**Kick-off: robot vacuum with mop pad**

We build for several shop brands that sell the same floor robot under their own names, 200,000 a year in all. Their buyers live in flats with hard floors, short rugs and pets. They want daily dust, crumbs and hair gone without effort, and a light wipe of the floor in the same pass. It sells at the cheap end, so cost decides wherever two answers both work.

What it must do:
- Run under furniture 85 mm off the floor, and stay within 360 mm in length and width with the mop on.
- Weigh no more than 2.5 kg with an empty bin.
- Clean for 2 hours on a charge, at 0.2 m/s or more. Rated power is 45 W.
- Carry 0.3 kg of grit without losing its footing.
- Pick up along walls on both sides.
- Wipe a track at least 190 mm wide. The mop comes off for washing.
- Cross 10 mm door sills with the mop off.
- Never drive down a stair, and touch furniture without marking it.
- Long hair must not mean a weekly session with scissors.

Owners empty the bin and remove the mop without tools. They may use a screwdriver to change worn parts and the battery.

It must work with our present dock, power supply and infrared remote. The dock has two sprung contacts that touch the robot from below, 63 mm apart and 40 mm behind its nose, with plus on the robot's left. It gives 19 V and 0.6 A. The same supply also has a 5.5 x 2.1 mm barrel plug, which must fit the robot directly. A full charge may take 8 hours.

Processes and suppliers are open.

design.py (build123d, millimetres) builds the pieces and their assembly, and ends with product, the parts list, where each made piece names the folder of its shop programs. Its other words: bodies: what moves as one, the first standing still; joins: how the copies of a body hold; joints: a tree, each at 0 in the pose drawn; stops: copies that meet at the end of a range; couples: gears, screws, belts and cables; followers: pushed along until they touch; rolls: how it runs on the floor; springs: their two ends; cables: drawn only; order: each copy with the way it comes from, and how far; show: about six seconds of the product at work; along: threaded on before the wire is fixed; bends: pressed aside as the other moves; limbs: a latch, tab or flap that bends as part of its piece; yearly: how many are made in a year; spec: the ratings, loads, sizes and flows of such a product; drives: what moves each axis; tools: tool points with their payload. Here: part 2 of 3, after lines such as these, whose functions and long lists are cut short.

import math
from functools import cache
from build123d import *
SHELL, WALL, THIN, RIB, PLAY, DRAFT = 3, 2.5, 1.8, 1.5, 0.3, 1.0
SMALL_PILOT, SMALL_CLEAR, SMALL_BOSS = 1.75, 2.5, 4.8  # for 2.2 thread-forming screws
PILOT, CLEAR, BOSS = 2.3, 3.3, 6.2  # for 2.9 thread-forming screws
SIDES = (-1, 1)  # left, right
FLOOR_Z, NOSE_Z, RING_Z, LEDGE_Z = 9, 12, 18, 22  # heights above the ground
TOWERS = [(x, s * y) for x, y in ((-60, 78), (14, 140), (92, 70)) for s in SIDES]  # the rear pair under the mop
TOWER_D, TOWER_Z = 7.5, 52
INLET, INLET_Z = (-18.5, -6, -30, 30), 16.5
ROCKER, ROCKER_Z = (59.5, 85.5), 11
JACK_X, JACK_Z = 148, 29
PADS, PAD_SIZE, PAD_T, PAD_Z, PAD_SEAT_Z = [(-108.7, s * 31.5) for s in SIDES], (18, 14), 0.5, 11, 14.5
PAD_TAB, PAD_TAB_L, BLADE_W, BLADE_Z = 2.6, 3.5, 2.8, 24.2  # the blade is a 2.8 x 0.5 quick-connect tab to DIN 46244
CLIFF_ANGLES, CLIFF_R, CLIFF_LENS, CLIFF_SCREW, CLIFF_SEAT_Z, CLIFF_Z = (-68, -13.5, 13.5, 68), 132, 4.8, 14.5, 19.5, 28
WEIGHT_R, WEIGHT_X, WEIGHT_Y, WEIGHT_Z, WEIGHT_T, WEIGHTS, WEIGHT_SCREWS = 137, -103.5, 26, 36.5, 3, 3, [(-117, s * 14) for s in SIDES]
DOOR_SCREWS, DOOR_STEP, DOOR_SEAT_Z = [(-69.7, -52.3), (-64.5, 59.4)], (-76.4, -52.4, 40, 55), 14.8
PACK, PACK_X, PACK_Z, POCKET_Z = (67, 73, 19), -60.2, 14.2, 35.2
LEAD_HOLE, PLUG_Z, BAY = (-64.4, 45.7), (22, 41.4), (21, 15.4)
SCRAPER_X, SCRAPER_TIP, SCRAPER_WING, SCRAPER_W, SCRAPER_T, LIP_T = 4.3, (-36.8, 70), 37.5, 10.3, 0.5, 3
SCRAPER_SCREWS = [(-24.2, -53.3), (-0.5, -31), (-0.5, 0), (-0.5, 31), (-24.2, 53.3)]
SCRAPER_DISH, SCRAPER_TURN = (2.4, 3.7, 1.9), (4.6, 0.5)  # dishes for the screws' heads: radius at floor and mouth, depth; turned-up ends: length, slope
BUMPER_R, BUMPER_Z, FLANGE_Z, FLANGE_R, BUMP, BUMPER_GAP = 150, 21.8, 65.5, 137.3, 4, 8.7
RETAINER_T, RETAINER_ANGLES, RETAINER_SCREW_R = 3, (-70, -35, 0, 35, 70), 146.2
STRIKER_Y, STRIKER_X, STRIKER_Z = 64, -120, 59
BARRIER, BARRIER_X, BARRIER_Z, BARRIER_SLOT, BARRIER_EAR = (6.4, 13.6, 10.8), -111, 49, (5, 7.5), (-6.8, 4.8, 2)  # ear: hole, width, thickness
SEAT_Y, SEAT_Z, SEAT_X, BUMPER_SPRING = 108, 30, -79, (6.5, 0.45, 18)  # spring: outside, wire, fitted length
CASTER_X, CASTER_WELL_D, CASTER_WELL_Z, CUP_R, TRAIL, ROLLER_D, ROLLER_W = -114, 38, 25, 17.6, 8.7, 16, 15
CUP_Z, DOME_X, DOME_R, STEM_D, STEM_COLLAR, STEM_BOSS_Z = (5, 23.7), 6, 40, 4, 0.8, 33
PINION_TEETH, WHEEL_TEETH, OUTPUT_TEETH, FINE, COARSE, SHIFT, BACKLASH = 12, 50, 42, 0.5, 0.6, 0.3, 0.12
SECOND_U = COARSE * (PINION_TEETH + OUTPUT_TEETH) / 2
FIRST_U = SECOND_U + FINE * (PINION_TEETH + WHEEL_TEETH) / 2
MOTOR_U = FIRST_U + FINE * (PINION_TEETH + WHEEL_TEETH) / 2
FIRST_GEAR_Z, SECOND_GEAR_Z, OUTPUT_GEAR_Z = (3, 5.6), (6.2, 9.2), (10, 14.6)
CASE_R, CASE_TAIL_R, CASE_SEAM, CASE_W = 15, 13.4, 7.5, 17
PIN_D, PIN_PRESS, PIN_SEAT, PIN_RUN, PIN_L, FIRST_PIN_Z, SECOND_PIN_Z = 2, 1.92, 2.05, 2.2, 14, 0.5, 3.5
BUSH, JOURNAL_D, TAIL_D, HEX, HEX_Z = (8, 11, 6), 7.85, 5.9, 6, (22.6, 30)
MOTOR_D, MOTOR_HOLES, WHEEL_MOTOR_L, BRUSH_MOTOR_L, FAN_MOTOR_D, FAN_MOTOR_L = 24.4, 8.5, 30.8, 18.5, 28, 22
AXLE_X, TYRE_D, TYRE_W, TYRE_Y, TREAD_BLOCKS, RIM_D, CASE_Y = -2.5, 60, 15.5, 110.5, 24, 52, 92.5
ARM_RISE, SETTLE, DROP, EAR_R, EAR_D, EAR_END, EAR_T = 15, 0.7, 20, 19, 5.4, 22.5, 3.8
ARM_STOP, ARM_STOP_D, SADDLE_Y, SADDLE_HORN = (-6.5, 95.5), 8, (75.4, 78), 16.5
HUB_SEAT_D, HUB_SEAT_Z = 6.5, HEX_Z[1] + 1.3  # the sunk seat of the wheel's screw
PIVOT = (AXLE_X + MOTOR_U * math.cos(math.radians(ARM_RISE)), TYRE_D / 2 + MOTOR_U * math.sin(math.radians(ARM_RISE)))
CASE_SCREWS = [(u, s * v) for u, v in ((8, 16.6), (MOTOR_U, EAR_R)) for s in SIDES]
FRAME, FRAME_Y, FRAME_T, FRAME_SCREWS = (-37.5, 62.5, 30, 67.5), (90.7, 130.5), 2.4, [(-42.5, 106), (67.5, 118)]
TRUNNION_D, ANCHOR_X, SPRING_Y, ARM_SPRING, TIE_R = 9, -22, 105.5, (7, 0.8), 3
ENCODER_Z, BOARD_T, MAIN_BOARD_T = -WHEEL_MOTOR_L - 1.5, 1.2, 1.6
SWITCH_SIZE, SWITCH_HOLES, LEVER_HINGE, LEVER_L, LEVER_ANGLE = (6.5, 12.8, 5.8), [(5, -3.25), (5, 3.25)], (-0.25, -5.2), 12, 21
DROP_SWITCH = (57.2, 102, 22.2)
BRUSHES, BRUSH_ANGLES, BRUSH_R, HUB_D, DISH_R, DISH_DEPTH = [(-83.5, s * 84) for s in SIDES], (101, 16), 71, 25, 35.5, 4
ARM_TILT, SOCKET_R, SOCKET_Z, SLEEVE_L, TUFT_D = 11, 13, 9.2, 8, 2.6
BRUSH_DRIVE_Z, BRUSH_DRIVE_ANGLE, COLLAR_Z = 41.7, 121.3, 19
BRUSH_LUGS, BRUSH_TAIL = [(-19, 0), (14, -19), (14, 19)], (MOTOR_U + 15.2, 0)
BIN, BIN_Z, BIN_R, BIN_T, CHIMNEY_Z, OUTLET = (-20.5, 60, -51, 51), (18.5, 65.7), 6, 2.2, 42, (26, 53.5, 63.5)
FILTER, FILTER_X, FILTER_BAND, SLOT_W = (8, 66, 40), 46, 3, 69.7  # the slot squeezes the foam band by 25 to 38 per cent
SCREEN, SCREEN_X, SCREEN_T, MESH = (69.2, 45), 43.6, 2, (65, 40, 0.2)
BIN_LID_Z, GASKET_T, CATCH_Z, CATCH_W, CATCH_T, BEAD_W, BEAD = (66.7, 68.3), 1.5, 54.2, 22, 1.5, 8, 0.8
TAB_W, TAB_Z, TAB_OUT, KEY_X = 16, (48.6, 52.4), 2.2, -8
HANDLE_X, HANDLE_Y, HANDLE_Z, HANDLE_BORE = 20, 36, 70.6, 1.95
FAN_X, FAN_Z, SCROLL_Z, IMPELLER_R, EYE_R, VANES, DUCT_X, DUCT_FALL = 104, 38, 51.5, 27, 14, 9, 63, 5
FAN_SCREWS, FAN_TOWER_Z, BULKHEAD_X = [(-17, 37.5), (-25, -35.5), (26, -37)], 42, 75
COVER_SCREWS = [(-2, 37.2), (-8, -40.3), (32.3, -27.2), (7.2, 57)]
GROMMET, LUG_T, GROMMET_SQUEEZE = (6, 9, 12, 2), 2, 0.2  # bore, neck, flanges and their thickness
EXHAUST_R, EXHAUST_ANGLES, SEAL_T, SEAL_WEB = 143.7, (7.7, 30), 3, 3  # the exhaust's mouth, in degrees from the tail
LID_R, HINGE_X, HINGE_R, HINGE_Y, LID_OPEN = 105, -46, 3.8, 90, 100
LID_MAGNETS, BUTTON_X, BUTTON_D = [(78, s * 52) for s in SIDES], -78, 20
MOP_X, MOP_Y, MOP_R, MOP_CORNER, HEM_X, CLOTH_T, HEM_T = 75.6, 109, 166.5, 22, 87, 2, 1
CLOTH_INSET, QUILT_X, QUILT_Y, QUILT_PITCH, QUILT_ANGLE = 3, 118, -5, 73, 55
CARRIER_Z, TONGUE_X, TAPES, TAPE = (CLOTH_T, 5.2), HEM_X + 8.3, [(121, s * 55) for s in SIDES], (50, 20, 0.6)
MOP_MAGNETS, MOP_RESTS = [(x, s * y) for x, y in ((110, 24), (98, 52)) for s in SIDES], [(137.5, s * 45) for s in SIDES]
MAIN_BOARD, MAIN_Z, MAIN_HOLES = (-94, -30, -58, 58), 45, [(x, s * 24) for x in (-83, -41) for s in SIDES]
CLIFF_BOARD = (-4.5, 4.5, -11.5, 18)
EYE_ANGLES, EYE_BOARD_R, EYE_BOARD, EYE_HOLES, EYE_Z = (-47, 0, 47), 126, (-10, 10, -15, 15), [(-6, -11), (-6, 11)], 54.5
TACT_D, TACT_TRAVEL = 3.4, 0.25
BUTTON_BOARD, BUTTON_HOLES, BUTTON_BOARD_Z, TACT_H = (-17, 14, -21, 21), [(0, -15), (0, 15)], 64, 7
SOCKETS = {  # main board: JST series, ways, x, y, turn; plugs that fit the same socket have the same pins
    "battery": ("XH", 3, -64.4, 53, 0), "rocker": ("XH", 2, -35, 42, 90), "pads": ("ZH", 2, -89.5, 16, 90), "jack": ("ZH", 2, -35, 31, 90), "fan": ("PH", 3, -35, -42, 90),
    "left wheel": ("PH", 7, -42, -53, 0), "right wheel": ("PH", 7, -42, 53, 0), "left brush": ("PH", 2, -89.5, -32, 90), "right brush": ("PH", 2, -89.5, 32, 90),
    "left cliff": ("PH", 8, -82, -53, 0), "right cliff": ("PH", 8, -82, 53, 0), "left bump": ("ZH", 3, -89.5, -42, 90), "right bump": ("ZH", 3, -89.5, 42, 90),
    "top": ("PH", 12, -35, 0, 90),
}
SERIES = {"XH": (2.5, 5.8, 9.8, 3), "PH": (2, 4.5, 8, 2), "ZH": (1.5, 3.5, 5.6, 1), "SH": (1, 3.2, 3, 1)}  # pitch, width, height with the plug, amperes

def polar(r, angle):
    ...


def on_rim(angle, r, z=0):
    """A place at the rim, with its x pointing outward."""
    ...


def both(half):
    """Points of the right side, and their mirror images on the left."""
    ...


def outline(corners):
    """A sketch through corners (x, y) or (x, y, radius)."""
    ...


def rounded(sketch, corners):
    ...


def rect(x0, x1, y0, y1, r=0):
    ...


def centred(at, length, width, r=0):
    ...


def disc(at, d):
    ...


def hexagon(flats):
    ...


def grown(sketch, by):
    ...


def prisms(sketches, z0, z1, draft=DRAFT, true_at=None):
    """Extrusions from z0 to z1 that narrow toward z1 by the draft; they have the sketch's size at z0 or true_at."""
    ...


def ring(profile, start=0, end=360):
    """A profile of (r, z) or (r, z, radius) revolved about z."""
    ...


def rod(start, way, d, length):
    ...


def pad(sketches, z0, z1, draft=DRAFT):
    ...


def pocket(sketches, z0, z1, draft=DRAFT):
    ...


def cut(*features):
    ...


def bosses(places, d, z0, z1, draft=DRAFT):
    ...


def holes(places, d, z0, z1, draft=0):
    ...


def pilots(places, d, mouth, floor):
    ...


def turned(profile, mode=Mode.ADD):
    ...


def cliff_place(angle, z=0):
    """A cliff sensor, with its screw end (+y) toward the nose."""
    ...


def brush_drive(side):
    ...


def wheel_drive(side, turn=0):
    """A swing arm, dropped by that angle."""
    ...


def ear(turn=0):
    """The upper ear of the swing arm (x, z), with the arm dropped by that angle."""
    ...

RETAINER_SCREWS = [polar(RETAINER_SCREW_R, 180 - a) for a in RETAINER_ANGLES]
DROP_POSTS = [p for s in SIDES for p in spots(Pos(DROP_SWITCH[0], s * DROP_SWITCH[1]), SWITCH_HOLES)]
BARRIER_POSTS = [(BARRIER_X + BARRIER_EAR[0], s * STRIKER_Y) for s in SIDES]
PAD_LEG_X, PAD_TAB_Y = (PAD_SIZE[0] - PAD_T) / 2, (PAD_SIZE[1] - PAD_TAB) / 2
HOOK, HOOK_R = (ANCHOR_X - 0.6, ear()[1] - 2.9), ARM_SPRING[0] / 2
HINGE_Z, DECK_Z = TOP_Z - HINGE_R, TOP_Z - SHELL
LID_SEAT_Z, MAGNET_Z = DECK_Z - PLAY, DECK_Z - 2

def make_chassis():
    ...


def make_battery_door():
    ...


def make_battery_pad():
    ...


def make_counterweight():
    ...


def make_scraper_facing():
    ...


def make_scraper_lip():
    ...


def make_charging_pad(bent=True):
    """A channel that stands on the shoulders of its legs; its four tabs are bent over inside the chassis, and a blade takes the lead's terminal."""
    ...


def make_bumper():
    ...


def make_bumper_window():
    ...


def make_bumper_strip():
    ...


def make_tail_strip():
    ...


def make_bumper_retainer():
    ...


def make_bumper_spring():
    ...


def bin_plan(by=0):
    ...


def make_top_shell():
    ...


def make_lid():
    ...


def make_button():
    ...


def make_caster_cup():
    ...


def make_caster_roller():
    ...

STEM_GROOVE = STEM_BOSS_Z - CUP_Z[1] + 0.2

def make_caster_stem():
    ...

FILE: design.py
def teeth(module, count):
    """A 20 degree spur gear: pinions have a tooth on x and a positive shift, wheels a gap and a negative one."""
    shift = SHIFT if count == PINION_TEETH else -SHIFT
    pitch, angle = module * count / 2, math.radians(20)
    base, tip, root = pitch * math.cos(angle), pitch + module * (0.95 + shift), pitch - module * (1.3 - shift)
    involute = lambda a: math.tan(a) - a
    thick = module * (math.pi / 2 + 2 * shift * math.tan(angle)) - BACKLASH / 2
    half = lambda r: math.degrees(thick / (2 * pitch) + involute(angle) - involute(math.acos(min(1, base / r))))
    edges, step = [], 360 / count
    for k in range(count):
        mid = step * (k + (shift < 0) / 2)
        rising, falling = ([polar(r, mid + s * half(r)) for r in (root, (root + tip) / 2, tip)] for s in SIDES)
        edges += [Edge.make_three_point_arc(*rising), Edge.make_line(rising[2], falling[2]), Edge.make_three_point_arc(*falling[::-1]),
                  Edge.make_line(falling[0], polar(root, mid + step - half(root)))]
    return Face(Wire(edges))


def make_motor_pinion():
    with BuildPart() as gear:
        pad(teeth(FINE, PINION_TEETH), 2.3, 6.5, 0)
        pilots([(0, 0)], PIN_PRESS, 2.3, 7)
    return gear.part


def cluster(module, hub, wheel, top):
    """A 50-tooth wheel with a pinion on one face and a thrust hub on the other."""
    with BuildPart() as gear:
        pad(teeth(FINE, WHEEL_TEETH), *wheel, 0)
        pocket(disc((0, 0), 20) - disc((0, 0), 5), wheel[0], wheel[0] + 1, 0)
        bosses([(0, 0)], 4.4, wheel[0], hub, 0)
        pad(teeth(module, PINION_TEETH), wheel[1], top, 0)
        holes([(0, 0)], PIN_RUN, hub, top)
    return gear.part


def make_first_gear():
    return cluster(FINE, THIN + 0.2, FIRST_GEAR_Z, 9.6)


def make_second_gear():
    return cluster(COARSE, 5.9, SECOND_GEAR_Z, CASE_W - THIN - 0.2)


def make_output_gear():
    face = CASE_W - THIN - 0.2
    with BuildPart() as gear:
        pad(teeth(COARSE, OUTPUT_TEETH), *OUTPUT_GEAR_Z, 0)
        pocket(disc((0, 0), 19.5) - disc((0, 0), 7.6), OUTPUT_GEAR_Z[0], 12.4, DRAFT)
        turned([(0, 1.4), (TAIL_D / 2 - 0.3, 1.4), (TAIL_D / 2, 1.7), (TAIL_D / 2, 5.2), (TAIL_D / 2 + 0.07, 12.4), (5.2, 12.4), (5.2, face), (JOURNAL_D / 2, face),
                (JOURNAL_D / 2, HEX_Z[0] - 0.3), (JOURNAL_D / 2 - 0.3, HEX_Z[0]), (0, HEX_Z[0])])
        pad(hexagon(HEX), HEX_Z[0], HEX_Z[1], 0.5)
        holes([(0, 0)], 3.5, 1.4, 20, 0.5)
        pilots([(0, 0)], PILOT, HEX_Z[1], 21.3)
    return gear.part


def bush_end(z, way):
    """One end of the bush from bore to outside: each chamfer ends in a flat, which keeps the punch's edge strong."""
    bore, outside, back = BUSH[0] / 2, BUSH[1] / 2, z - 0.3 * way
    return [(bore, back), (bore + 0.15, back), (bore + 0.45, z), (outside - 0.45, z), (outside - 0.15, back), (outside, back)]


def make_bush():
    with BuildPart() as bush:
        turned(bush_end(0, -1) + bush_end(BUSH[2], 1)[::-1])
    return bush.part


def case_plan(inset=0):
    r, tail = CASE_R - inset, CASE_TAIL_R - inset
    lean = math.degrees(math.acos((CASE_R - CASE_TAIL_R) / (MOTOR_U - FIRST_U)))
    at = lambda u, radius, angle: Vector(u, 0) + Vector(polar(radius, angle))
    edges = [Edge.make_three_point_arc((0, r), (-r, 0), (0, -r)), Edge.make_three_point_arc(at(MOTOR_U, tail, -lean), at(MOTOR_U, tail, 0), at(MOTOR_U, tail, lean))]
    for s in SIDES:
        edges += [Edge.make_line((0, s * r), (FIRST_U, s * r)), Edge.make_line(at(FIRST_U, r, s * lean), at(MOTOR_U, tail, s * lean)),
                  Edge.make_three_point_arc((FIRST_U, s * r), at(FIRST_U, r, s * (90 + lean) / 2), at(FIRST_U, r, s * lean))]
    return grown(Face(Wire.combine(edges)[0]), 0)


def lug(at, d):
    """A round-ended tab from the case's middle line out to a screw."""
    root = Vector(min(max(at[0], 0), MOTOR_U), 0)
    way = Vector(at) - root
    return Pos(root) * Rot(0, 0, math.degrees(math.atan2(way.Y, way.X))) * (rect(8, way.length, -d / 2, d / 2) + disc((way.length, 0), d))


def case_half(outer, posts, lugs, lug_d, lug_t=THIN):
    """One tray of a gearbox, from the seam to its outer face, with posts for the screws that close it and lugs at the seam."""
    way = math.copysign(1, outer - CASE_SEAM)
    with BuildPart() as half:
        pad(case_plan(), CASE_SEAM, outer)
        fillet(half.faces().sort_by(Axis.Z)[-1 if way > 0 else 0].edges(), 1)
        pad([lug(at, lug_d) for at in lugs], CASE_SEAM, CASE_SEAM + way * lug_t)
        bosses(posts, EAR_D, CASE_SEAM, outer)
        pocket(case_plan(RIB), CASE_SEAM, outer - way * THIN)
    return half.part


def gear_cover(posts, lugs, lug_d):
    """The tray that carries the motor."""
    with BuildPart() as cover:
        add(case_half(0, posts, lugs, lug_d))
        bosses([(0, 0)], 9.2, THIN, 5.2)
        bosses([(SECOND_U, 0)], 4.5, THIN, 5.7)
        pilots([(0, 0)], TAIL_D + 0.2, 5.2, 1.2)
        pilots([(SECOND_U, 0)], PIN_SEAT, 5.7, SECOND_PIN_Z - 0.15)
        bosses([(FIRST_U, 0)], 5, 0, -1)
        pilots([(FIRST_U, 0)], PIN_SEAT, THIN, FIRST_PIN_Z - 0.15)
        holes([(MOTOR_U, 0)], 6.6, 0, THIN)
        holes([(MOTOR_U, s * MOTOR_HOLES) for s in SIDES], CLEAR, 0, THIN)
        holes(posts, SMALL_CLEAR, 0, CASE_SEAM, -0.5)
    return cover.part


def gear_case(posts, lugs, lug_d, lug_t=THIN):
    """The tray that carries the gear pins and the output's bush."""
    floor = CASE_W - THIN
    with BuildPart() as case:
        add(case_half(CASE_W, posts, lugs, lug_d, lug_t))
        bosses([(0, 0)], BUSH[1] + 3.8, CASE_W, floor + BUSH[2] + 1)
        bosses([(FIRST_U, 0)], 5.4, floor, 9.8)
        bosses([(SECOND_U, 0)], 5, CASE_W, SECOND_PIN_Z + PIN_L + 1.2)
        holes([(0, 0)], BUSH[1] + 0.7, floor, floor + 2.8, DRAFT)
        pilots([(0, 0)], BUSH[1] - 0.08, floor + 2.8, floor + BUSH[2])
        holes([(0, 0)], BUSH[0] + 0.6, floor, 25)
        pilots([(FIRST_U, 0)], PIN_SEAT, 9.8, FIRST_PIN_Z + PIN_L)
        pilots([(SECOND_U, 0)], PIN_SEAT, floor, SECOND_PIN_Z + PIN_L)
        pilots(posts, SMALL_PILOT, CASE_SEAM, 15)
    return case.part


def make_arm_cover():
    with BuildPart() as cover:
        add(gear_cover(CASE_SCREWS, CASE_SCREWS[2:], EAR_D - 0.4))
    return cover.part


def make_arm_case():
    end, r = FRAME_Y[1] - CASE_Y + 0.3, TYRE_D / 2 + 1
    with BuildPart() as case:
        add(gear_case(CASE_SCREWS, CASE_SCREWS[2:], EAR_D - 0.4, EAR_T))
        add(ring([(r, CASE_W - 0.5), (r + 1.7, CASE_W - 0.5), (r + 1.5, 33), (r + 0.2, 33)], -30, 30) & prisms(rect(20, 40, -13.6, 13.6), CASE_W - 1, 34)[0])  # fender
        bosses([(MOTOR_U, 0)], TRUNNION_D, CASE_W, end, 0.5)
        add(prisms([disc(at, EAR_D) for at in CASE_SCREWS[2:]], CASE_W, EAR_END, true_at=CASE_SEAM))  # stop pins
        holes(CASE_SCREWS[2:], 2, EAR_END, CASE_W - 0.5, DRAFT)
        # the trunnion runs on inside the case, where four ribs tie it to the walls
        floor, root = CASE_W - THIN, 10.4
        bosses([(MOTOR_U, 0)], 7.4, floor, root)
        pad([centred((MOTOR_U, 0), 1.3, 2 * CASE_TAIL_R - 2), rect(FIRST_U + 2, MOTOR_U + CASE_TAIL_R - 1, -0.65, 0.65)], floor, root, 0.5)
        holes([(MOTOR_U, 0)], 3.8, root, end - 11, 0.5)
        pilots([(MOTOR_U, 0)], PILOT, end, end - 9.7)
    return case.part


def make_brush_cover():
    with BuildPart() as cover:
        add(gear_cover([BRUSH_TAIL], BRUSH_LUGS, 7.4))
        holes(BRUSH_LUGS, CLEAR, 0, CASE_SEAM)
    return cover.part


def make_brush_case():
    with BuildPart() as case:
        add(gear_case([BRUSH_TAIL], BRUSH_LUGS, 7.4))
        holes(BRUSH_LUGS, CLEAR, CASE_SEAM, CASE_W)
    return case.part


def frame_arch(inset):
    x0, x1, z0, z1 = FRAME
    return outline([(x0 + inset, z0 - 5), (x1 - inset, z0 - 5), (x1 - inset, z1 - inset, 14 - inset), (x0 + inset, z1 - inset, 12 - inset)])


def frame_notch():
    """Where the top shell's stop passes through the hood."""
    return prisms(centred((ARM_STOP[0], FRAME[3] - 1), ARM_STOP_D + 2.4, 6), FRAME_Y[0], ARM_STOP[1] + ARM_STOP_D / 2 + 1.2, 0.7)


@cache
def make_left_frame():
    """The wheel's hood, which carries the swing arm's bearing, its lower stop and its spring; y is up, z outboard."""
    x0, x1, z0, z1 = FRAME
    inner, outer = FRAME_Y
    plate, arm, roof, tie = outer - FRAME_T, CASE_Y + CASE_W + PLAY, z1 - 1.2, SPRING_Y + PLAY + TIE_R
    up, down, pin = ear(), ear(DROP), EAR_D / 2 - 0.2
    with BuildPart() as frame:
        pad(frame_arch(0), inner, outer, 0.7)
        pocket(frame_arch(FRAME_T), inner, plate, 0.7)
        for x, y in FRAME_SCREWS:
            add(prisms(rect(*((x - 4.5, x0 + 1.5) if x < 0 else (x1 - 1.5, x + 4.5)), z0 - 1, z0 + WALL), inner, y + 4.5, 0.5, y))
        pocket(rect(-60, 90, 0, z0), inner - 1, outer + 1, 0)
        bosses([PIVOT], TRUNNION_D + 4.6, plate, arm)
        pad([rect(PIVOT[0] - THIN / 2, PIVOT[0] + THIN / 2, PIVOT[1] + 2, roof), rect(PIVOT[0] + 2, x1 - 1.2, PIVOT[1] - THIN / 2, PIVOT[1] + THIN / 2)], plate, arm + 1, 0.5)
        holes([PIVOT], TRUNNION_D + 0.25, arm, outer, 0.5)
        cut(frame_notch())
        pad(rect(down[0] - pin - 2, down[0] - pin + 0.15, down[1] - 2.5, roof), plate, arm + 1, 0.5)  # lower stop
        pad(rect(ANCHOR_X - 2.4, ANCHOR_X + 0.2, up[1] - 4.5, roof), plate, SPRING_Y - 6, 0.5)
        pocket(centred((ANCHOR_X, up[1]), 8, 1.4), SPRING_Y - 7, SPRING_Y)  # slot for the spring's hook
        pad(rect(x0 + 1.2, HOOK[0], HOOK[1] - FRAME_T / 2, HOOK[1] + FRAME_T / 2), plate, tie, 0.5)  # ties the spring's prong to the front wall
        fillet(frame.edges().sort_by_distance((ANCHOR_X - 2.4, HOOK[1], tie))[0], TIE_R)
        add([rod((x, z0 - 1, y), (0, 1, 0), CLEAR, 5) for x, y in FRAME_SCREWS], mode=Mode.SUBTRACT)
    return frame.part


def make_right_frame():
    with BuildPart() as frame:
        add(mirror(make_left_frame(), Plane.XZ, mode=Mode.PRIVATE))
    return frame.part


@cache
def make_wheel_hub():
    r, z0, web = RIM_D / 2, TYRE_Y - CASE_Y, HEX_Z[1]
    z1 = z0 + TYRE_W
    with BuildPart() as hub:
        turned([(0, web + 2), (r - 2.4, web + 2), (r - 2, z1), (r - 0.3, z1), (r, z0), (r - 1.8, z0), (r - 2.2, web), (5.5, web), (5.3, HEX_Z[0] + 0.3), (0, HEX_Z[0] + 0.3)])
        pad([Rot(0, 0, 60 * k + 30) * rect(4.6, r - 1, -0.7, 0.7) for k in range(6)], web + 0.5, HEX_Z[0] + 1.5)
        pad([Rot(0, 0, 30 * k) * rect(r - 1, r + 1, -0.9, 0.9) for k in range(12)], z0, z1 - 3)  # keys for the tyre
        pocket(hexagon(HEX + 0.12), HEX_Z[0], web, 0.5)
        holes([(0, 0)], CLEAR, web - 1, z1)
        holes([(0, 0)], HUB_SEAT_D, z1, HUB_SEAT_Z, DRAFT)
    return hub.part


def make_tyre():
    r, z0, step = TYRE_D / 2, TYRE_Y - CASE_Y, 360 / TREAD_BLOCKS
    z1, mid = z0 + TYRE_W, z0 + TYRE_W / 2
    with BuildPart() as tyre:
        turned([(RIM_D / 2 - 1, z0), (r, z0, 1), (r, mid - 0.7), (r - 1.2, mid - 0.7), (r - 1.2, mid + 0.7), (r, mid + 0.7), (r, z1, 1), (RIM_D / 2 - 1, z1)])
        groove = outline(both([(r - 2, 1.5), (r + 1, 1.8)]))  # runs right across the tread, so that a sill's edge can enter it
        add(make_wheel_hub(), mode=Mode.SUBTRACT)
        cut(prisms([Rot(0, 0, step * (k + 0.5)) * groove for k in range(TREAD_BLOCKS)], z0, z1, 0))
    return tyre.part


HUB_RIM_Z = 13


def brush_arm(k=0):
    """The mouth of one of the hub's three sockets, with z pointing out and down along the arm."""
    return Rot(0, 0, 120 * k) * Pos(SOCKET_R, 0, SOCKET_Z) * Rot(0, 90 + ARM_TILT, 0)


def tenon(grip, length):
    """The T on a sleeve's root, across its arm and along it."""
    neck, head = 1.3 + grip, 2.2 + grip
    return outline([(s * y, z) for s in SIDES for y, z in ((neck, 0), (neck, grip - 2.2), (head, grip - 2.2), (head, -length))[::s]])


def tenon_slots():
    return [brush_arm(k) * Plane.YZ.location * prisms(tenon(0, 5.8), 1.8, -5, -0.6)[0] for k in range(3)]


def make_brush_hub():
    r, seat = HUB_D / 2, BRUSH_DRIVE_Z - HEX_Z[1]
    socket = lambda top: outline(both([(3.1, 3.15, 1.6), (-6, top)]))
    with BuildPart() as hub:
        turned([(0, 6.2), (r - 0.2, 6.2, 6.5), (r, HUB_RIM_Z), (0, HUB_RIM_Z)])
        turned([(5.4, seat - 1), (7.4, 8.4), (10.4, 10.8), (r - 1.6, HUB_RIM_Z), (5.4, HUB_RIM_Z)], mode=Mode.SUBTRACT)
        add([brush_arm(k) * prisms(socket(top), z0, z1, 0)[0] for k in range(3) for top, z0, z1 in ((3.35, 0, -1.6), (3, -1.6, -5.6))])
        pocket(centred((0, 0), 40, 40), HUB_RIM_Z, 20, 0)
        turned([(r - 1.6, HUB_RIM_Z), (r, HUB_RIM_Z), (r - 0.1, 16.5), (r - 1.5, 16.5)])
        pocket([Rot(0, 0, 120 * k) * rect(9, 14, -2.8, 2.8) for k in range(3)], 17, HUB_RIM_Z)
        bosses([(0, 0)], 10.2, HUB_RIM_Z, BRUSH_DRIVE_Z - HEX_Z[0] - PLAY)
        pocket(hexagon(HEX + 0.12), BRUSH_DRIVE_Z - HEX_Z[0], seat, 0.6)
        holes([(0, 0)], 9.6, 6, seat - 2, 8)
        holes([(0, 0)], CLEAR, 6, seat)
        cut(tenon_slots())
    return hub.part


def make_brush_sleeve():
    with BuildPart() as sleeve:
        pad(centred((0, 0), 5.6, 6.2, 1.8), 0, SLEEVE_L, 2)
        extrude(Plane.YZ * tenon(0.15, 4.2), 1.8, both=True)
        holes([(0, 0)], TUFT_D, SLEEVE_L, 1)
    return sleeve.part


def carrier_plan(inset=0, front=MOP_X + 2.1):
    plan = disc((0, 0), 2 * (MOP_R - inset)) & rect(front, 200, 0.6 * inset - MOP_Y, MOP_Y - 0.6 * inset)
    return rounded(plan, [(126, s * MOP_Y, MOP_CORNER - inset) for s in SIDES] + [(front, s * MOP_Y, 1) for s in SIDES])


def make_mop_carrier():
    z0, z1 = CARRIER_Z
    length, width, t = TAPE
    with BuildPart() as carrier:
        pad(carrier_plan(), z0, z1)
        # the tongue for the hem and the beds of the tapes are sunk, so that the plate itself presses on the cloth
        pocket(rect(MOP_X, TONGUE_X, -120, 120) + [centred(at, length + 2, width + 0.8) for at in TAPES], z0, z0 + 2 * t)
        rim = (carrier_plan(0.6, HEM_X - 9) - carrier_plan(0.6 + RIB, HEM_X - 10)) & rect(HEM_X, 200, -120, 120)
        pad(rim, z1, FLOOR_Z)
        pad([rect(HEM_X + 0.5, HEM_X + 0.5 + RIB, 0.8 - MOP_Y, MOP_Y - 0.8)] + [rect(HEM_X + 1, math.sqrt((MOP_R - 1.4) ** 2 - y * y), y - RIB / 2, y + RIB / 2) for y in (-84, -45, 0, 45, 84)], z1, FLOOR_Z - 0.1)
        bosses(TOWERS[4:], TOWER_D - 0.5, z1, FLOOR_Z + 6, 0.7)  # pegs that enter the rear screw wells
        holes(TOWERS[4:], 4, FLOOR_Z + 6, z1, 0.7)
        bosses(MOP_RESTS, 6.4, z1, RING_Z)  # posts that bear on the chassis's rim behind the magnets
        holes(MOP_RESTS, 3.4, RING_Z, z1, 0.7)
        bosses(MOP_MAGNETS, 9.4, z1, FLOOR_Z)
        holes(MOP_MAGNETS, 6.15, FLOOR_Z, FLOOR_Z - 3)
    return carrier.part


def make_mop_strip():
    """A rubber strip round the carrier's rim, which stands on the plate's step and 1 beyond its edge."""
    low = CARRIER_Z[1]
    with BuildPart() as strip:
        pad(carrier_plan(-1) & rect(100, 200, -120, 120), low, FLOOR_Z - 0.3)
        pocket(carrier_plan(0.57, HEM_X - 9), low, FLOOR_Z)
    return strip.part


def make_mop_cloth():
    with BuildPart() as cloth:
        pad(carrier_plan(CLOTH_INSET, HEM_X), 0, CLOTH_T, 0)
    return cloth.part


HEM_R, HEM_LEGS = 1.2, (TONGUE_X - PLAY, HEM_X - 1)


def make_mop_hem():
    """A tape sewn to the cloth and folded into a pocket round the carrier's front edge."""
    at = (MOP_X + HEM_T + HEM_R, CLOTH_T + HEM_T + HEM_R)
    fold = (disc(at, 2 * (HEM_R + HEM_T)) - disc(at, 2 * HEM_R)) & rect(0, at[0], 0, 20)
    section = fold + [rect(at[0], HEM_LEGS[0], CLOTH_T, CLOTH_T + HEM_T), rect(at[0], HEM_LEGS[1], at[1] + HEM_R, at[1] + HEM_R + HEM_T)]
    with BuildPart() as hem:
        extrude(Plane.XZ * section.faces()[0], MOP_Y, both=True)
    return hem.part


def bin_body():
    """The dust bin as a solid body, with the chimney that rises from the inlet."""
    with BuildPart() as body:
        pad(bin_plan(), *BIN_Z, -DRAFT)
        pocket(rect(*INLET, 1), BIN_Z[0], CHIMNEY_Z, 0.5)
    return body.part


def bin_side(z):
    return BIN[3] + (z - BIN_Z[0]) * math.tan(math.radians(DRAFT))


BIN_FLARE, CATCH_Y = bin_side(BIN_Z[1]) - BIN[3], bin_side(BIN_Z[1]) + 0.15
CATCH_EDGE = CATCH_Y + (BIN_LID_Z[0] - CATCH_Z) * math.tan(math.radians(0.5))


def bin_outlet(reach):
    w, z0, z1 = OUTLET
    return Plane.YZ.offset(BIN[1] - 2) * prisms(rect(-w, w, z0, z1, 2), 0, reach, -DRAFT)[0]


def make_bin():
    x0, x1, y0, y1 = INLET
    z0, z1 = BIN_Z
    side = SLOT_W / 2
    bead = [(CATCH_EDGE - 0.8, CATCH_Z), (CATCH_EDGE + BEAD, CATCH_Z), (CATCH_EDGE + BEAD, CATCH_Z + 0.6), (CATCH_EDGE - 0.8, CATCH_Z + 3.8)]  # square below: it holds until the catch is pulled aside
    with BuildPart() as room:
        pad(bin_plan(-BIN_T), z0 + BIN_T, z1 + 1, -DRAFT)
        pocket(rect(x0 - 4, x1 + THIN, y0 - THIN, y1 + THIN), z0, CHIMNEY_Z, 0.5)
        for s in SIDES:  # guides of screen and filter
            guide = [(SCREEN_X - 2.6, side - 2.8), (SCREEN_X - 2.6, side + 2.6), (62, side + 2.6), (62, side - 2.8), (FILTER_X + FILTER[0], side - 2.8), (FILTER_X + FILTER[0], side), (SCREEN_X, side), (SCREEN_X, side - 2.8)]
            pocket(outline([(x, s * y) for x, y in guide]), z0, z1 + 1, 0.5)
    with BuildPart() as dust_bin:
        add(bin_body())
        add(room.part, mode=Mode.SUBTRACT)
        add(bin_outlet(5), mode=Mode.SUBTRACT)
        pad(rect(KEY_X - 1.25, KEY_X + 1.25, BIN[3] - 0.8, BIN[3] + BIN_FLARE + 2), z1, z0, 0.5)  # key: the bin goes in one way round only
        for s in SIDES:
            extrude(Plane.YZ.offset(HANDLE_X) * outline([(s * y, z) for y, z in bead]), BEAD_W / 2, both=True)
    return dust_bin.part


def catch_window(side, reach):
    return prisms(rect(HANDLE_X - BEAD_W / 2 - 0.2, HANDLE_X + BEAD_W / 2 + 0.2, side * CATCH_Y, side * (CATCH_Y + reach)), CATCH_Z, CATCH_Z + 3.2, 0)[0]


def catch_tab():
    """The section (y, z) of the flared end of a catch, by which a finger pulls it off its bead."""
    low, high = TAB_Z
    inner, outer = CATCH_EDGE + 0.05, CATCH_EDGE + CATCH_T - 0.3
    return [(inner, high), (outer, high), (outer + TAB_OUT, low), (inner + TAB_OUT, low)]


def make_bin_lid():
    z0, z1 = BIN_LID_Z
    lip = lambda by: bin_plan(BIN_FLARE - 3.3 - by) - rect(SCREEN_X - 3.6 - by, 70, -SLOT_W / 2 - 3.5 - by, SLOT_W / 2 + 3.5 + by, 1 + by)
    with BuildPart() as lid:
        pad([bin_plan(BIN_FLARE), centred((HANDLE_X, 0), CATCH_W, 2 * (CATCH_Y + CATCH_T))], z0, z1)
        pad(lip(0) - lip(RIB), z0, z0 - 7)  # lip and rib keep the lid flat on its gasket
        pad(rect(BIN[1] - 3, BIN[1] - 3 + RIB, BIN[2] + BIN_R, BIN[3] - BIN_R), z1, HANDLE_Z + 2)
        pad([centred((HANDLE_X, s * (CATCH_Y + CATCH_T / 2)), CATCH_W, CATCH_T) for s in SIDES], z0, TAB_Z[1], 0.5)
        for s in SIDES:
            extrude(Plane.YZ.offset(HANDLE_X) * outline([(s * y, z) for y, z in catch_tab()]), TAB_W / 2, both=True)
        cut([catch_window(s, 3) for s in SIDES])
        pad([centred((HANDLE_X, s * (HANDLE_Y + 2.3)), 5.4, 4) for s in SIDES], z1, HANDLE_Z + 2.3)
        add([rod((HANDLE_X, s * HANDLE_Y, HANDLE_Z), (0, s, 0), PIN_RUN, 5) for s in SIDES], mode=Mode.SUBTRACT)
    return lid.part


def make_bin_gasket():
    """Foam under the lid, squeezed by a third on the bin's rim and on the filter's top."""
    w = SLOT_W / 2 + 2.5
    opening = bin_plan(BIN_FLARE - 3) - rect(SCREEN_X, 70, -w, w, 1)
    with BuildPart() as foam:
        pad(bin_plan(BIN_FLARE) - opening - rect(BIN[1] - 0.3, 70, -OUTLET[0] - 4, OUTLET[0] + 4), 0, GASKET_T, 0)
    return foam.part


def make_bin_handle():
    with BuildPart() as handle:
        bail = outline(both([(-30, HANDLE_Y, 16), (0, HANDLE_Y), (0, HANDLE_Y - 5), (-24, HANDLE_Y - 5, 11)]))
        for s in SIDES:
            pad(bail, 0, 1.6 * s, 3)
            bosses([(-27, -16), (-27, 16)], 3, 1.6 * s, (HANDLE_Z - BIN_LID_Z[1]) * s, 10)  # feet on which it lies
        add([rod((0, s * HANDLE_Y, 0), (0, -s, 0), 4.4, 5) for s in SIDES])
        add([rod((0, s * HANDLE_Y, 0), (0, -s, 0), HANDLE_BORE, 5) for s in SIDES], mode=Mode.SUBTRACT)
    return handle.part


FLAP_ROOT = BIN[0] + BIN_T - (CHIMNEY_Z - BIN_Z[0] - BIN_T) * math.tan(math.radians(DRAFT)) + 0.03
FLAP_L, FLAP_T = INLET[1] + 1.2 - FLAP_ROOT, 0.5
FLAP = [(0, 0), (FLAP_L, 0), (FLAP_L, FLAP_T), (1.2, FLAP_T), (0.9, 8), (-0.14, 8)]


def make_bin_flap():
    """A rubber leaf over the chimney, which the air lifts."""
    with BuildPart() as flap:
        extrude(Plane.XZ * outline(FLAP), INLET[3] + 1.2, both=True)
    return flap.part


def filter_mesh():
    return slab(centred((0, 0), *MESH[:2]), 0, MESH[2])


def make_screen():
    """The frame that is moulded onto the woven pre-filter, with a ledge to pull it out by."""
    with BuildPart() as screen:
        pad(centred((0, 0), *SCREEN, 1), 0, SCREEN_T, 0)
        pocket([centred((21 * k, s * 9.5), 19, 17, 1) for k in (-1, 0, 1) for s in SIDES], 0, SCREEN_T, 0)
        pocket(centred((0, 0), *MESH[:2]), 0, MESH[2], 0)
        pad(centred((0, MESH[1] / 2 + 1.1), 16, 1.6), 0, -2.8)
    return screen.part


def gasket(length, width, web):
    with BuildPart() as foam:
        pad(centred((0, 0), length + 2 * web, width + 2 * web, 2) - centred((0, 0), length, width, 1), 0, SEAL_T, 0)
    return foam.part


def make_inlet_seal():
    return gasket(INLET[1] - INLET[0] + 0.4, INLET[3] - INLET[2] + 0.4, 3)


def make_outlet_seal():
    return gasket(2 * OUTLET[0], OUTLET[2] - OUTLET[1], SEAL_WEB)


EXHAUST_SEAL_R = EXHAUST_R - 0.2
EXHAUST_WEB = math.degrees(SEAL_WEB / EXHAUST_R)


def make_exhaust_seal():
    """A foam frame between the exhaust's mouth and the vents in the rear wall."""
    (a0, a1), z0, z1 = EXHAUST_ANGLES, FAN_Z + THIN, SCROLL_Z
    section = lambda by, low, high: [(EXHAUST_SEAL_R - by, low), (EXHAUST_SEAL_R + SEAL_T + by, low), (EXHAUST_SEAL_R + SEAL_T + by, high), (EXHAUST_SEAL_R - by, high)]
    with BuildPart() as foam:
        add(ring(section(0, z0 - SEAL_WEB, z1 + SEAL_WEB), a0 - EXHAUST_WEB, a1 + EXHAUST_WEB))
        add(ring(section(1, z0, z1), a0, a1), mode=Mode.SUBTRACT)
    return foam.part


def scroll(by=0):
    """The fan's spiral of four quarter arcs, and the exhaust duct that leads from it to the rear wall."""
    arcs = [Edge.make_three_point_arc(*(Vector(c) + Vector(polar(30 + 2 * k + by, 90 * k + a)) for a in (0, 45, 90))) for k, c in enumerate(((-1, 1), (-1, -1), (1, -1), (1, 1)))]
    spiral = Face(Wire(arcs + [Edge.make_line((37 + by, 1), (29 + by, 1))]))
    at = lambda r, angle: (polar(r, angle)[0] - FAN_X, polar(r, angle)[1])
    first, last = EXHAUST_ANGLES[0], EXHAUST_ANGLES[1] + (EXHAUST_WEB if by else 0)
    rear = [(37 + by, 60)] if by else [(37, (FAN_X + 37) * math.tan(math.radians(first))), at(152, first)]
    plan = spiral + outline([(19 - by, 1), (37 + by, 1), *rear, at(152, last), at(135 - by, last), (19 - by, 24)])
    return plan & disc((-FAN_X, 0), 2 * EXHAUST_R) if by else plan


def spoke(at, start, end, width, r=0):
    """A bar on the line from the fan's axis through a point, measured from that point."""
    reach = math.hypot(*at)
    return Rot(0, 0, math.degrees(math.atan2(at[1], at[0]))) * rect(reach + start, reach + end, -width / 2, width / 2, r)


def cover_ties():
    """The webs from the bosses of the cover's screws to the housing's wall."""
    x, y = COVER_SCREWS[-1]
    return [spoke(at, -5.2, 0, RIB) for at in COVER_SCREWS[:-1]] + [rect(x, x + 6, y - RIB / 2, y + RIB / 2)]


def make_fan_housing():
    neck = GROMMET[1]
    with BuildPart() as housing:
        pad(scroll(THIN), SCROLL_Z, FAN_Z)
        pad([spoke(at, -11, neck / 2 + 0.8, neck + 4.6, 2) for at in FAN_SCREWS], SCROLL_Z, SCROLL_Z - LUG_T, 0)  # forks for the grommets
        pocket([disc(at, neck) + spoke(at, 0, 8, neck - 1.2) for at in FAN_SCREWS], SCROLL_Z, SCROLL_Z - LUG_T, 0)
        bosses(COVER_SCREWS, SMALL_BOSS, SCROLL_Z, SCROLL_Z - 7.5)
        pad(cover_ties(), SCROLL_Z, SCROLL_Z - 7.5)
        pocket(scroll(), SCROLL_Z, FAN_Z + THIN)
        bosses(COVER_SCREWS, SMALL_BOSS - 0.6, SCROLL_Z, SCROLL_Z + 0.8, 10)  # spigots that locate the cover
        holes([(0, 0)], 6.6, FAN_Z, FAN_Z + THIN)
        holes([(0, s * MOTOR_HOLES) for s in SIDES], CLEAR, FAN_Z, FAN_Z + THIN)
        pilots(COVER_SCREWS, SMALL_PILOT, SCROLL_Z + 0.8, SCROLL_Z - 6)
    return housing.part


def duct_room(reach=0):
    """The duct from the bin's outlet to the impeller's eye; it draws out toward the bin."""
    w, z0, z1 = OUTLET
    mouth, nose = DUCT_X - FAN_X, EYE_R + 3
    plan = outline(both([(mouth - reach, w + 0.16 * reach), (nose, w - 0.16 * (nose - mouth), 14)]))
    fall = math.tan(math.radians(DUCT_FALL))
    side = outline([(mouth - reach, z0 - 0.01 * reach), (nose + 1, z0 + 0.6), (nose + 1, z1 - fall * (nose + 1 - mouth)), (mouth - reach, z1 + fall * reach)])
    return prisms(plan, z0 - 5, z1 + 5, 0)[0] & Solid.extrude(Plane.XZ.offset(60) * side, (0, 120, 0))


def duct_face():
    """The face of the duct's flange, which leans as the bin's wall does; z points to the rear."""
    return Pos(DUCT_X - FAN_X, 0, (OUTLET[1] + OUTLET[2]) / 2) * Rot(0, DRAFT, 0) * Plane.YZ.location


def make_fan_cover():
    w, z0, z1 = OUTLET
    mouth, nose = DUCT_X - FAN_X, EYE_R + 3 + THIN
    with BuildPart() as cover:
        pad(scroll(THIN), SCROLL_Z, z0)
        bosses(COVER_SCREWS, 9.6, SCROLL_Z, z0 + 0.6)
        pad(outline(both([(mouth - 0.5, w + THIN + 0.3), (nose, w + THIN + 0.2 - 0.16 * (nose - mouth), 14 + THIN)])), SCROLL_Z, z1 + THIN)
        add(Pos(mouth, 0, z1 + THIN) * Rot(0, DUCT_FALL, 0) * prisms(rect(-5, 70, -35, 35), 0, 10, 0)[0], mode=Mode.SUBTRACT)  # the roof falls under the finger recess
        flange = rect(mouth - 1, mouth + 2.2, -w - 4, w + 4)
        add(prisms(flange, SCROLL_Z, z1 + 4) + prisms(flange, SCROLL_Z, z0 - 4))
        add(duct_face() * prisms(centred((0, 0), 80, 24), 0, -5, 0)[0], mode=Mode.SUBTRACT)
        add(duct_room(1), mode=Mode.SUBTRACT)
        holes([(0, 0)], 2 * EYE_R + 3.6, SCROLL_Z, z0 + 1)
        holes(COVER_SCREWS, SMALL_BOSS - 0.4, SCROLL_Z, SCROLL_Z + 1, 10)
        holes(COVER_SCREWS, SMALL_CLEAR, SCROLL_Z, z0 + 0.6)
    return cover.part


VANE_Z = SCROLL_Z - 2.2


def make_impeller():
    low = FAN_Z + THIN + 0.8
    arc = lambda turn, by: [polar(r, a + turn + math.degrees(by / r)) for r, a in ((EYE_R - 1, 0), (20, -26), (IMPELLER_R - 0.3, -44))]
    vane = lambda turn: grown(Face(Wire([Edge.make_three_point_arc(*arc(turn, 0)), Edge.make_line(arc(turn, 0)[2], arc(turn, 2)[2]),
                                         Edge.make_three_point_arc(*arc(turn, 2)[::-1]), Edge.make_line(arc(turn, 2)[0], arc(turn, 0)[0])])), 0)
    under = [(0, low + 1.2), (2.5, low + 1.2), (2.6, low + 2.2), (11.4, low + 2.2), (16, low), (IMPELLER_R, low)]
    with BuildPart() as impeller:
        pad([vane(360 * k / VANES) for k in range(VANES)], low, VANE_Z)
        turned(under + [(IMPELLER_R + 1, low), (IMPELLER_R + 1, low - 1), (0, low - 1)], mode=Mode.SUBTRACT)
        turned(under + [(IMPELLER_R, low + 1.3), (16.3, low + 1.3), (11.7, low + 3.5), (3, low + 3.6), (2.4, VANE_Z), (0, VANE_Z)])
        pilots([(0, 0)], PIN_PRESS, low + 1.2, VANE_Z - 1.3)
    return impeller.part


def make_impeller_shroud():
    with BuildPart() as shroud:
        turned([(EYE_R, 0), (IMPELLER_R - 0.25, 0), (IMPELLER_R - 0.2, -0.8), (IMPELLER_R + 0.8, -0.8), (IMPELLER_R + 0.8, 1.2), (EYE_R + 1.2, 1.2, 0.5), (EYE_R + 1.1, 4), (EYE_R + 0.1, 4)])
    return shroud.part


def board(plan, thickness, drilled, d=SMALL_CLEAR):
    with BuildPart() as laminate:
        pad(plan, 0, thickness, 0)
        holes(drilled, d, 0, thickness)
    return laminate.part


def make_main_board():
    return board(rect(*MAIN_BOARD, 2), MAIN_BOARD_T, MAIN_HOLES)


def make_cliff_board():
    return board(rect(*CLIFF_BOARD, 1), BOARD_T, [(0, CLIFF_SCREW)])


def make_eye_board():
    return board(rect(*EYE_BOARD, 1), BOARD_T, EYE_HOLES)


def make_button_board():
    return board(rect(*BUTTON_BOARD, 1), BOARD_T, BUTTON_HOLES)


ENCODER_BOARD, MOTOR_TAGS, FAN_TAGS = (-16, 11, -12.2, 12.2), [(0, -9), (0, 9)], [(0, 9), (-9, 0), (0, -9)]


def make_encoder_board():
    return board(rect(*ENCODER_BOARD, 6) - disc((0, 0), 4), BOARD_T, MOTOR_TAGS, 1.3)


# Bought parts


def tapping_screw(d, length):
    head, high = 1.9 * d, 0.83 * d
    with BuildPart() as screw:
        turned([(0, -length), (0.1 * d, -length), (d / 2, 0.8 * d - length), (d / 2, 0), (head / 2, 0), (head / 2, 0.52 * high), (0.33 * head, high), (0, high)])
        pocket(centred((0, 0), d, 0.26 * d) + centred((0, 0), 0.26 * d, d), high, 0.45 * high, 0)
    return screw.part


def machine_screw():
    with BuildPart() as screw:
        turned([(0, -5), (1.15, -5), (1.5, -4.65), (1.5, 0), (2.8, 0), (2.8, 1.1), (1.6, 2.4), (0, 2.4)])
        pocket(centred((0, 0), 2.8, 0.7) + centred((0, 0), 0.7, 2.8), 2.4, 1.1, 0)
    return screw.part


def cylinder(d, length, edge=0.2):
    with BuildPart() as part:
        bosses([(0, 0)], d, 0, length, 0)
        chamfer(part.edges().filter_by(GeomType.CIRCLE), edge)
    return part.part


def slab(sketch, z0, z1):
    with BuildPart() as part:
        pad(sketch, z0, z1, 0)
    return part.part

def motor_can(d, length, tags=MOTOR_TAGS):
    """A can motor with its face at z = 0, its boss toward +z and solder tags at its tail."""
    with BuildPart() as can:
        turned([(0, -length), (d / 2, -length, 0.6), (d / 2, 0, 0.8), (3.2, 0), (3.2, 1.6), (0, 1.6)])
        pad([centred(at, 2.4, 1) for at in tags], -length, -length - 1.5, 0)
        bosses(tags, 1.1, -length - 1.5, -length - 3.2, 0)
        holes([(0, 0)], PIN_D + 0.1, 2, -length)
        holes([(0, s * MOTOR_HOLES) for s in SIDES], 3, 0, -4)
    return can.part


def motor_shaft(tail, nose):
    with BuildPart() as shaft:
        turned([(0, -tail), (PIN_D / 2, -tail), (PIN_D / 2, nose - 0.3), (PIN_D / 2 - 0.3, nose), (0, nose)])
    return shaft.part


def switch_body():
    depth, length, height = SWITCH_SIZE
    with BuildPart() as body:
        pad(rect(0, depth, -length / 2, length / 2, 0.4), 0, height, 0)
        pad([rect(depth, depth + 3, y - 0.3, y + 0.3) for y in (-5, 0, 5)], height / 2 - 0.6, height / 2 + 0.6, 0)
        pocket(centred((0, LEVER_HINGE[1] + 0.2), 3.6, 1.6), height / 2 - 1.85, height / 2 + 1.85, 0)
        holes(SWITCH_HOLES, 2.1, 0, height)
    return body.part


def switch_lever():
    height = SWITCH_SIZE[2]
    blade = Pos(*LEVER_HINGE) * Rot(0, 0, LEVER_ANGLE) * (rect(-0.15, 0.15, 0, LEVER_L) + rect(-0.15, 1.3, -0.15, 0.15))
    return slab(blade, height / 2 - 1.8, height / 2 + 1.8)


def light_barrier():
    length, width, height = BARRIER
    hole, ear_w, ear_t = BARRIER_EAR
    with BuildPart() as barrier:
        pad(centred((0, 0), length, width, 0.4), 0, height, 0)
        pad(rect(hole - ear_w / 2, 0, -ear_w / 2, ear_w / 2, 1.5), 0, ear_t, 0)
        pocket(centred((0, 0), length + 1, BARRIER_SLOT[0]), height, height - BARRIER_SLOT[1], 0)
        holes([(hole, 0)], SMALL_CLEAR, 0, ear_t)
    return barrier.part


def grommet():
    bore, neck, flange, t = (v / k for v, k in zip(GROMMET, (2, 2, 2, 1)))
    with BuildPart() as rubber:
        turned([(bore, 0), (flange, 0, 0.8), (flange, t), (neck, t), (neck, t + LUG_T), (flange, t + LUG_T), (flange, 2 * t + LUG_T, 0.8), (bore, 2 * t + LUG_T)])
    return rubber.part


def flag_terminal():
    """A quick-connect receptacle whose crimp barrel points to +y."""
    with BuildPart() as receptacle:
        pad(centred((0, 0), 1.8, BLADE_W + 1), 0, 5.6, 0)
        add(rod((0, BLADE_W / 2 + 0.2, 4), (0, 1, 0), 1.7, 4))
        pocket(centred((0, 0), PAD_T - 0.02, BLADE_W + 0.1), 0, 5.6, 0)
    return receptacle.part


def rocker_switch():
    with BuildPart() as switch:
        pad(centred((0, 0), 21, 15, 0.6), 0, 2, 0)
        pad(centred((0, 0), 19, 12.7), 0, -11, 0)
        pad([centred((s * 3.5, 0), 0.8, 4.8) for s in SIDES], -11, -17.1, 0)
        extrude(Plane.XZ * outline([(-10.2, -2.05), (10.2, -2.05), (9.5, -7), (-9.5, -7)]), 3, both=True)
        extrude(Plane.XZ * outline([(-8.3, 2), (8.3, 2), (8.3, 3.1), (0, 3.1), (-8, 5.1)]), 5, both=True)
    return switch.part


def battery_plug():
    """A socket that snaps into a 12 x 7 cut-out, with the pack's plug in it."""
    with BuildPart() as housing:
        pad(centred((0, 0), 11.7, 6.7, 1.5), PLUG_Z[0] - POCKET_Z, PLUG_Z[1] - POCKET_Z, 0)
        pad(centred((0, 0), 14, 8.6, 1), -1, 0, 0)
        extrude(Plane.XZ * outline([(-6.5, 2.05), (6.5, 2.05), (5.8, 6), (-5.8, 6)]), 1.5, both=True)
    return housing.part


def barrel_jack():
    with BuildPart() as jack:
        turned([(0, -13), (3.25, -13), (3.25, -8), (4, -8), (4, 0), (5, 0), (5, 2), (2.85, 2), (2.85, -7), (1, -7), (1, 0.5), (0, 0.5)])
    return jack.part


def e_clip():
    return slab((disc((0, 0), 7) - disc((0, 0), 3.2)) - outline([(0, -1.35), (4, -1.35), (4, 1.35), (0, 1.35)]), 0, 0.6)


def battery_pack():
    with BuildPart() as pack:
        extrude(Plane.YZ * rect(-PACK[1] / 2, PACK[1] / 2, 0, PACK[2], 9), PACK[0] / 2, both=True)
    return pack.part


def hepa_filter():
    depth, width, height = FILTER
    return slab(centred((0, 0), width, height) - [centred((2.5 * k, 0), 1.5, height - 4) for k in range(-12, 13)], 0, depth)


def filter_band():
    """The cartridge's foam edge, which stands 1 proud of both faces: it seals in the slot, and presses the screen onto its rails."""
    depth, width, height = FILTER
    return slab(centred((0, 0), width + 2 * FILTER_BAND, height + 2 * FILTER_BAND, 1) - centred((0, 0), width, height), -1, depth + 1)


def bristle_tuft():
    """A tuft of nylon filaments that fans out from its sleeve; the floor bends its tips up by 3."""
    tilt, root, thick = math.radians(ARM_TILT), SLEEVE_L + 0.1, 0.9
    length = (BRUSH_R - SOCKET_R) / math.cos(tilt)

    def bent(x):
        knee = (SOCKET_Z - thick + x * (1 - math.cos(tilt))) / math.sin(tilt)
        return [(x, root), (x, knee, 80 + x), (x - (length + 1 - knee) * math.tan(tilt), length + 1)]

    with BuildPart() as tuft:
        bosses([(0, 0)], TUFT_D, 1, root, 0)
        for layer, count in ((-1, 8), (1, 9)):
            edge = lambda f, z: ((2.2 + (z - SLEEVE_L) * 0.09) * (2 * f - 1), z)
            fan = [edge(0, root)]
            for k in range(count):
                tip = length - 0.7 * ((3 * k + layer) % 4 + 1)
                fan += [edge(k / count, tip), edge((k + 0.72) / count if k < count - 1 else 1, tip)] + [edge((k + 0.86) / count, 24 + 3 * (k % 3))] * (k < count - 1)
            comb = Solid.extrude(Plane.YZ.offset(-5) * outline(fan + [edge(1, root)]), (10, 0, 0))
            add(comb & Solid.extrude(Plane.XZ.offset(10) * outline(bent(0) + bent(thick * layer)[::-1]), (0, 20, 0)))
    return tuft.part


def socket(series, ways):
    """A keyed wire-to-board socket with its plug in it."""
    pitch, width, height, _ = SERIES[series]
    length = (ways + 1) * pitch
    with BuildPart() as housing:
        pad(centred((0, 0), length, width), 0, 0.75 * height, 0)
        pad(centred((0, 0), length - 0.3 * pitch, 0.8 * width), 0.75 * height, height, 0)
        pocket(centred((0, width / 2), pitch, 0.16 * width), 0.3 * height, height, 0)
    return housing.part


def tact_switch():
    with BuildPart() as switch:
        pad(centred((0, 0), 6, 6), 0, 3.6, 0)
        holes([(0, 0)], TACT_D + 0.1, 2, 3.6)
    return switch.part


# Where things stand

FLIP = Rot(180, 0, 0)
GEARBOXES = [wheel_drive(s) for s in SIDES] + [brush_drive(s) for s in SIDES]
ARMS, BRUSH_DRIVES = GEARBOXES[:2], GEARBOXES[2:]
DRIVEN = ["left wheel", "right wheel", "left brush", "right brush"]
OUTPUT_TURNS = [0, 0] + [-s * BRUSH_DRIVE_ANGLE - a for s, a in zip(SIDES, BRUSH_ANGLES)]
HUBS = [Pos(x, y) * Rot(0, 0, a) for (x, y), a in zip(BRUSHES, BRUSH_ANGLES)]
FRAMES = [Plane((0, 0, 0), x_dir=(1, 0, 0), z_dir=(0, s, 0)).location for s in SIDES]
FAN, FAN_MOTOR = Pos(FAN_X, 0), Pos(FAN_X, 0, FAN_Z)
ENCODERS = [arm * Pos(MOTOR_U, 0, ENCODER_Z) * FLIP for arm in ARMS]
CLIFF_BOARDS = [cliff_place(a, CLIFF_Z) for a in CLIFF_ANGLES]
EYE_BOARDS = [on_rim(a, EYE_BOARD_R, EYE_Z + BOARD_T) * FLIP for a in EYE_ANGLES]
BUTTON_PANEL = Pos(BUTTON_X, 0, BUTTON_BOARD_Z)
SWITCHES = [Pos(DROP_SWITCH[0], -DROP_SWITCH[1], DROP_SWITCH[2] + SWITCH_SIZE[2]) * FLIP, Pos(*DROP_SWITCH)]  # both levers point outboard
BARRIERS = [Pos(BARRIER_X, s * STRIKER_Y, BARRIER_Z) for s in SIDES]
TERMINALS = [Pos(x + PAD_LEG_X, y, BLADE_Z - 5.6) * Rot(0, 0, 0 if y < 0 else 180) for x, y in PADS]
SCREEN_PLACE = Plane.YZ.offset(SCREEN_X).location * Pos(0, BIN_Z[0] + BIN_T + SCREEN[1] / 2)
FILTER_PLACE = Plane.YZ.offset(FILTER_X).location * Pos(0, BIN_Z[0] + BIN_T + FILTER[2] / 2 + 0.75 * FILTER_BAND)
ENCODER_SOCKET, CLIFF_SOCKET, EYE_SOCKET, BUTTON_SOCKET = (-12, 0, 270), (0, 0, 0), (-6, 0, 270), (10, 0, 90)
BRANCH_SOCKETS = [(-7.5, -17, 0), (-13, 0, 270), (-7.5, 17, 180)]  # on the button board, one for each proximity board
ALONG_X = Rot(0, 90, 0)
SPRING_TILT = math.degrees(math.atan2(ear()[1] - HOOK[1], ear()[0] - HOOK[0]))
ARM_SPRINGS = [Pos(HOOK[0], s * (SPRING_Y - ARM_SPRING[1] / 2), HOOK[1]) * Rot(0, 90 - SPRING_TILT, 0) * Pos(0, 0, -HOOK_R) for s in SIDES]


def on_board(board_place, at, thickness=BOARD_T):
    return board_place * Pos(at[0], at[1], thickness) * Rot(0, 0, at[2])


def main_sockets(*kind):
    return copies(socket(*kind), [on_board(Pos(0, 0, MAIN_Z), at, MAIN_BOARD_T) for series, ways, *at in SOCKETS.values() if (series, ways) == kind])


def gears(u, ratio):
    return [box * Pos(u, 0) * Rot(0, 0, ratio * turn) for box, turn in zip(GEARBOXES, OUTPUT_TURNS)]


def copies(piece, places):
    return [place * piece for place in places]


def standing(points, z, turn=Location()):
    return [Pos(x, y, z) * turn for x, y in points]


if __name__ == "__main__":
    screw, small_screw, long_small_screw = tapping_screw(2.9, 9.5), tapping_screw(2.2, 6.5), tapping_screw(2.2, 13)
    magnet, tape, washer = cylinder(6, 3), slab(centred((0, 0), *TAPE[:2]), 0, TAPE[2]), slab(disc((0, 0), 11) - disc((0, 0), 3.7), 0, 0.8)
    assembly = Compound(children=[
        Location() * make_chassis(),  # Chassis-1
        Location() * make_top_shell(),  # Top shell-1
        *copies(screw, standing(TOWERS, TOWER_Z, FLIP)),  # Shell screw
        Location() * make_lid(),  # Lid-1
        *copies(cylinder(PIN_D, 12), [Pos(HINGE_X, s * (HINGE_Y + 5.3), HINGE_Z) * Rot(s * 90, 0, 0) for s in SIDES]),  # Lid pin
        *copies(magnet, standing(LID_MAGNETS, MAGNET_Z) + standing(LID_MAGNETS, MAGNET_Z - PLAY - 3) + standing(MOP_MAGNETS, FLOOR_Z) + standing(MOP_MAGNETS, FLOOR_Z - 3)),  # Magnet
        Pos(BUTTON_X, 0) * make_button(),  # Button-1
        Location() * make_battery_door(),  # Battery door-1
        *copies(small_screw, standing(DOOR_SCREWS, DOOR_SEAT_Z, FLIP)),  # Door screw
        Pos(PACK_X, 0, PACK_Z) * battery_pack(),  # Battery-1
        Pos(PACK_X, 0, POCKET_Z - 3) * make_battery_pad(),  # Battery pad-1
        Pos(*LEAD_HOLE, POCKET_Z) * Rot(0, 0, 90) * battery_plug(),  # Battery plug-1
        Pos(*ROCKER, ROCKER_Z) * FLIP * rocker_switch(),  # Rocker switch-1
        Pos(JACK_X, 0, JACK_Z) * ALONG_X * barrel_jack(),  # Charging socket-1
        Pos(JACK_X - 7, 0, JACK_Z) * ALONG_X * slab(Rot(0, 0, 30) * hexagon(13) - disc((0, 0), 8), 0, 4),  # Socket nut-1
        *copies(make_charging_pad(), standing(PADS, PAD_Z)),  # Charging pad
        *copies(flag_terminal(), TERMINALS),  # Pad terminal
        *copies(make_counterweight(), [Pos(0, 0, WEIGHT_Z + k * WEIGHT_T) for k in range(WEIGHTS)]),  # Counterweight
        *copies(tapping_screw(2.9, 16), standing(WEIGHT_SCREWS, WEIGHT_Z + WEIGHTS * WEIGHT_T)),  # Weight screw
        Location() * make_scraper_lip(),  # Scraper lip-1
        Pos(0, 0, NOSE_Z - LIP_T - SCRAPER_T) * make_scraper_facing(),  # Scraper facing-1
        *copies(small_screw, standing(SCRAPER_SCREWS, NOSE_Z - LIP_T - SCRAPER_T + SCRAPER_DISH[2], FLIP)),  # Scraper screw
        Location() * make_bumper(),  # Bumper-1
        Location() * make_bumper_window(),  # Bumper window-1
        Location() * make_bumper_strip(),  # Bumper strip-1
        Location() * make_tail_strip(),  # Tail strip-1
        Location() * make_bumper_retainer(),  # Bumper retainer-1
        *copies(small_screw, standing(RETAINER_SCREWS, BUMPER_Z - RETAINER_T + 1.5, FLIP)),  # Retainer screw
        *copies(make_bumper_spring(), [Pos(SEAT_X - BUMPER_SPRING[2], s * SEAT_Y, SEAT_Z) * ALONG_X for s in SIDES]),  # Bumper spring
        *copies(switch_body(), SWITCHES),  # Microswitch
        *copies(switch_lever(), SWITCHES),  # Microswitch lever
        *copies(tapping_screw(2, 12), standing(DROP_POSTS, DROP_SWITCH[2] + SWITCH_SIZE[2])),  # Switch screw
        *copies(light_barrier(), BARRIERS),  # Light barrier
        *copies(small_screw, standing(BARRIER_POSTS, BARRIER_Z + BARRIER_EAR[2])),  # Barrier screw
        Pos(CASTER_X, 0) * make_caster_cup(),  # Caster cup-1
        Pos(CASTER_X, 0, CUP_Z[1]) * make_caster_stem(),  # Caster stem-1
        Pos(CASTER_X, 0, CUP_Z[1] + STEM_GROOVE) * e_clip(),  # Caster clip-1
        Pos(CASTER_X + TRAIL, 0, ROLLER_D / 2) * Rot(90, 0, 0) * make_caster_roller(),  # Caster roller-1
        Pos(CASTER_X + TRAIL, 11, ROLLER_D / 2) * Rot(90, 0, 0) * cylinder(PIN_D, 22),  # Roller pin-1
        *copies(make_arm_cover(), ARMS),  # Arm cover
        *copies(make_arm_case(), ARMS),  # Arm case
        *copies(make_brush_cover(), BRUSH_DRIVES),  # Brush gear cover
        *copies(make_brush_case(), BRUSH_DRIVES),  # Brush gear case
        *copies(long_small_screw, [box * Pos(u, v) * FLIP for box, places in zip(GEARBOXES, [CASE_SCREWS] * 2 + [[BRUSH_TAIL]] * 2) for u, v in places]),  # Case screw
        *copies(motor_can(MOTOR_D, WHEEL_MOTOR_L), [box * Pos(MOTOR_U, 0) for box in ARMS]),  # Wheel motor
        *copies(motor_shaft(WHEEL_MOTOR_L + 6.4, 6.8), gears(MOTOR_U, 0)[:2]),  # Wheel motor shaft
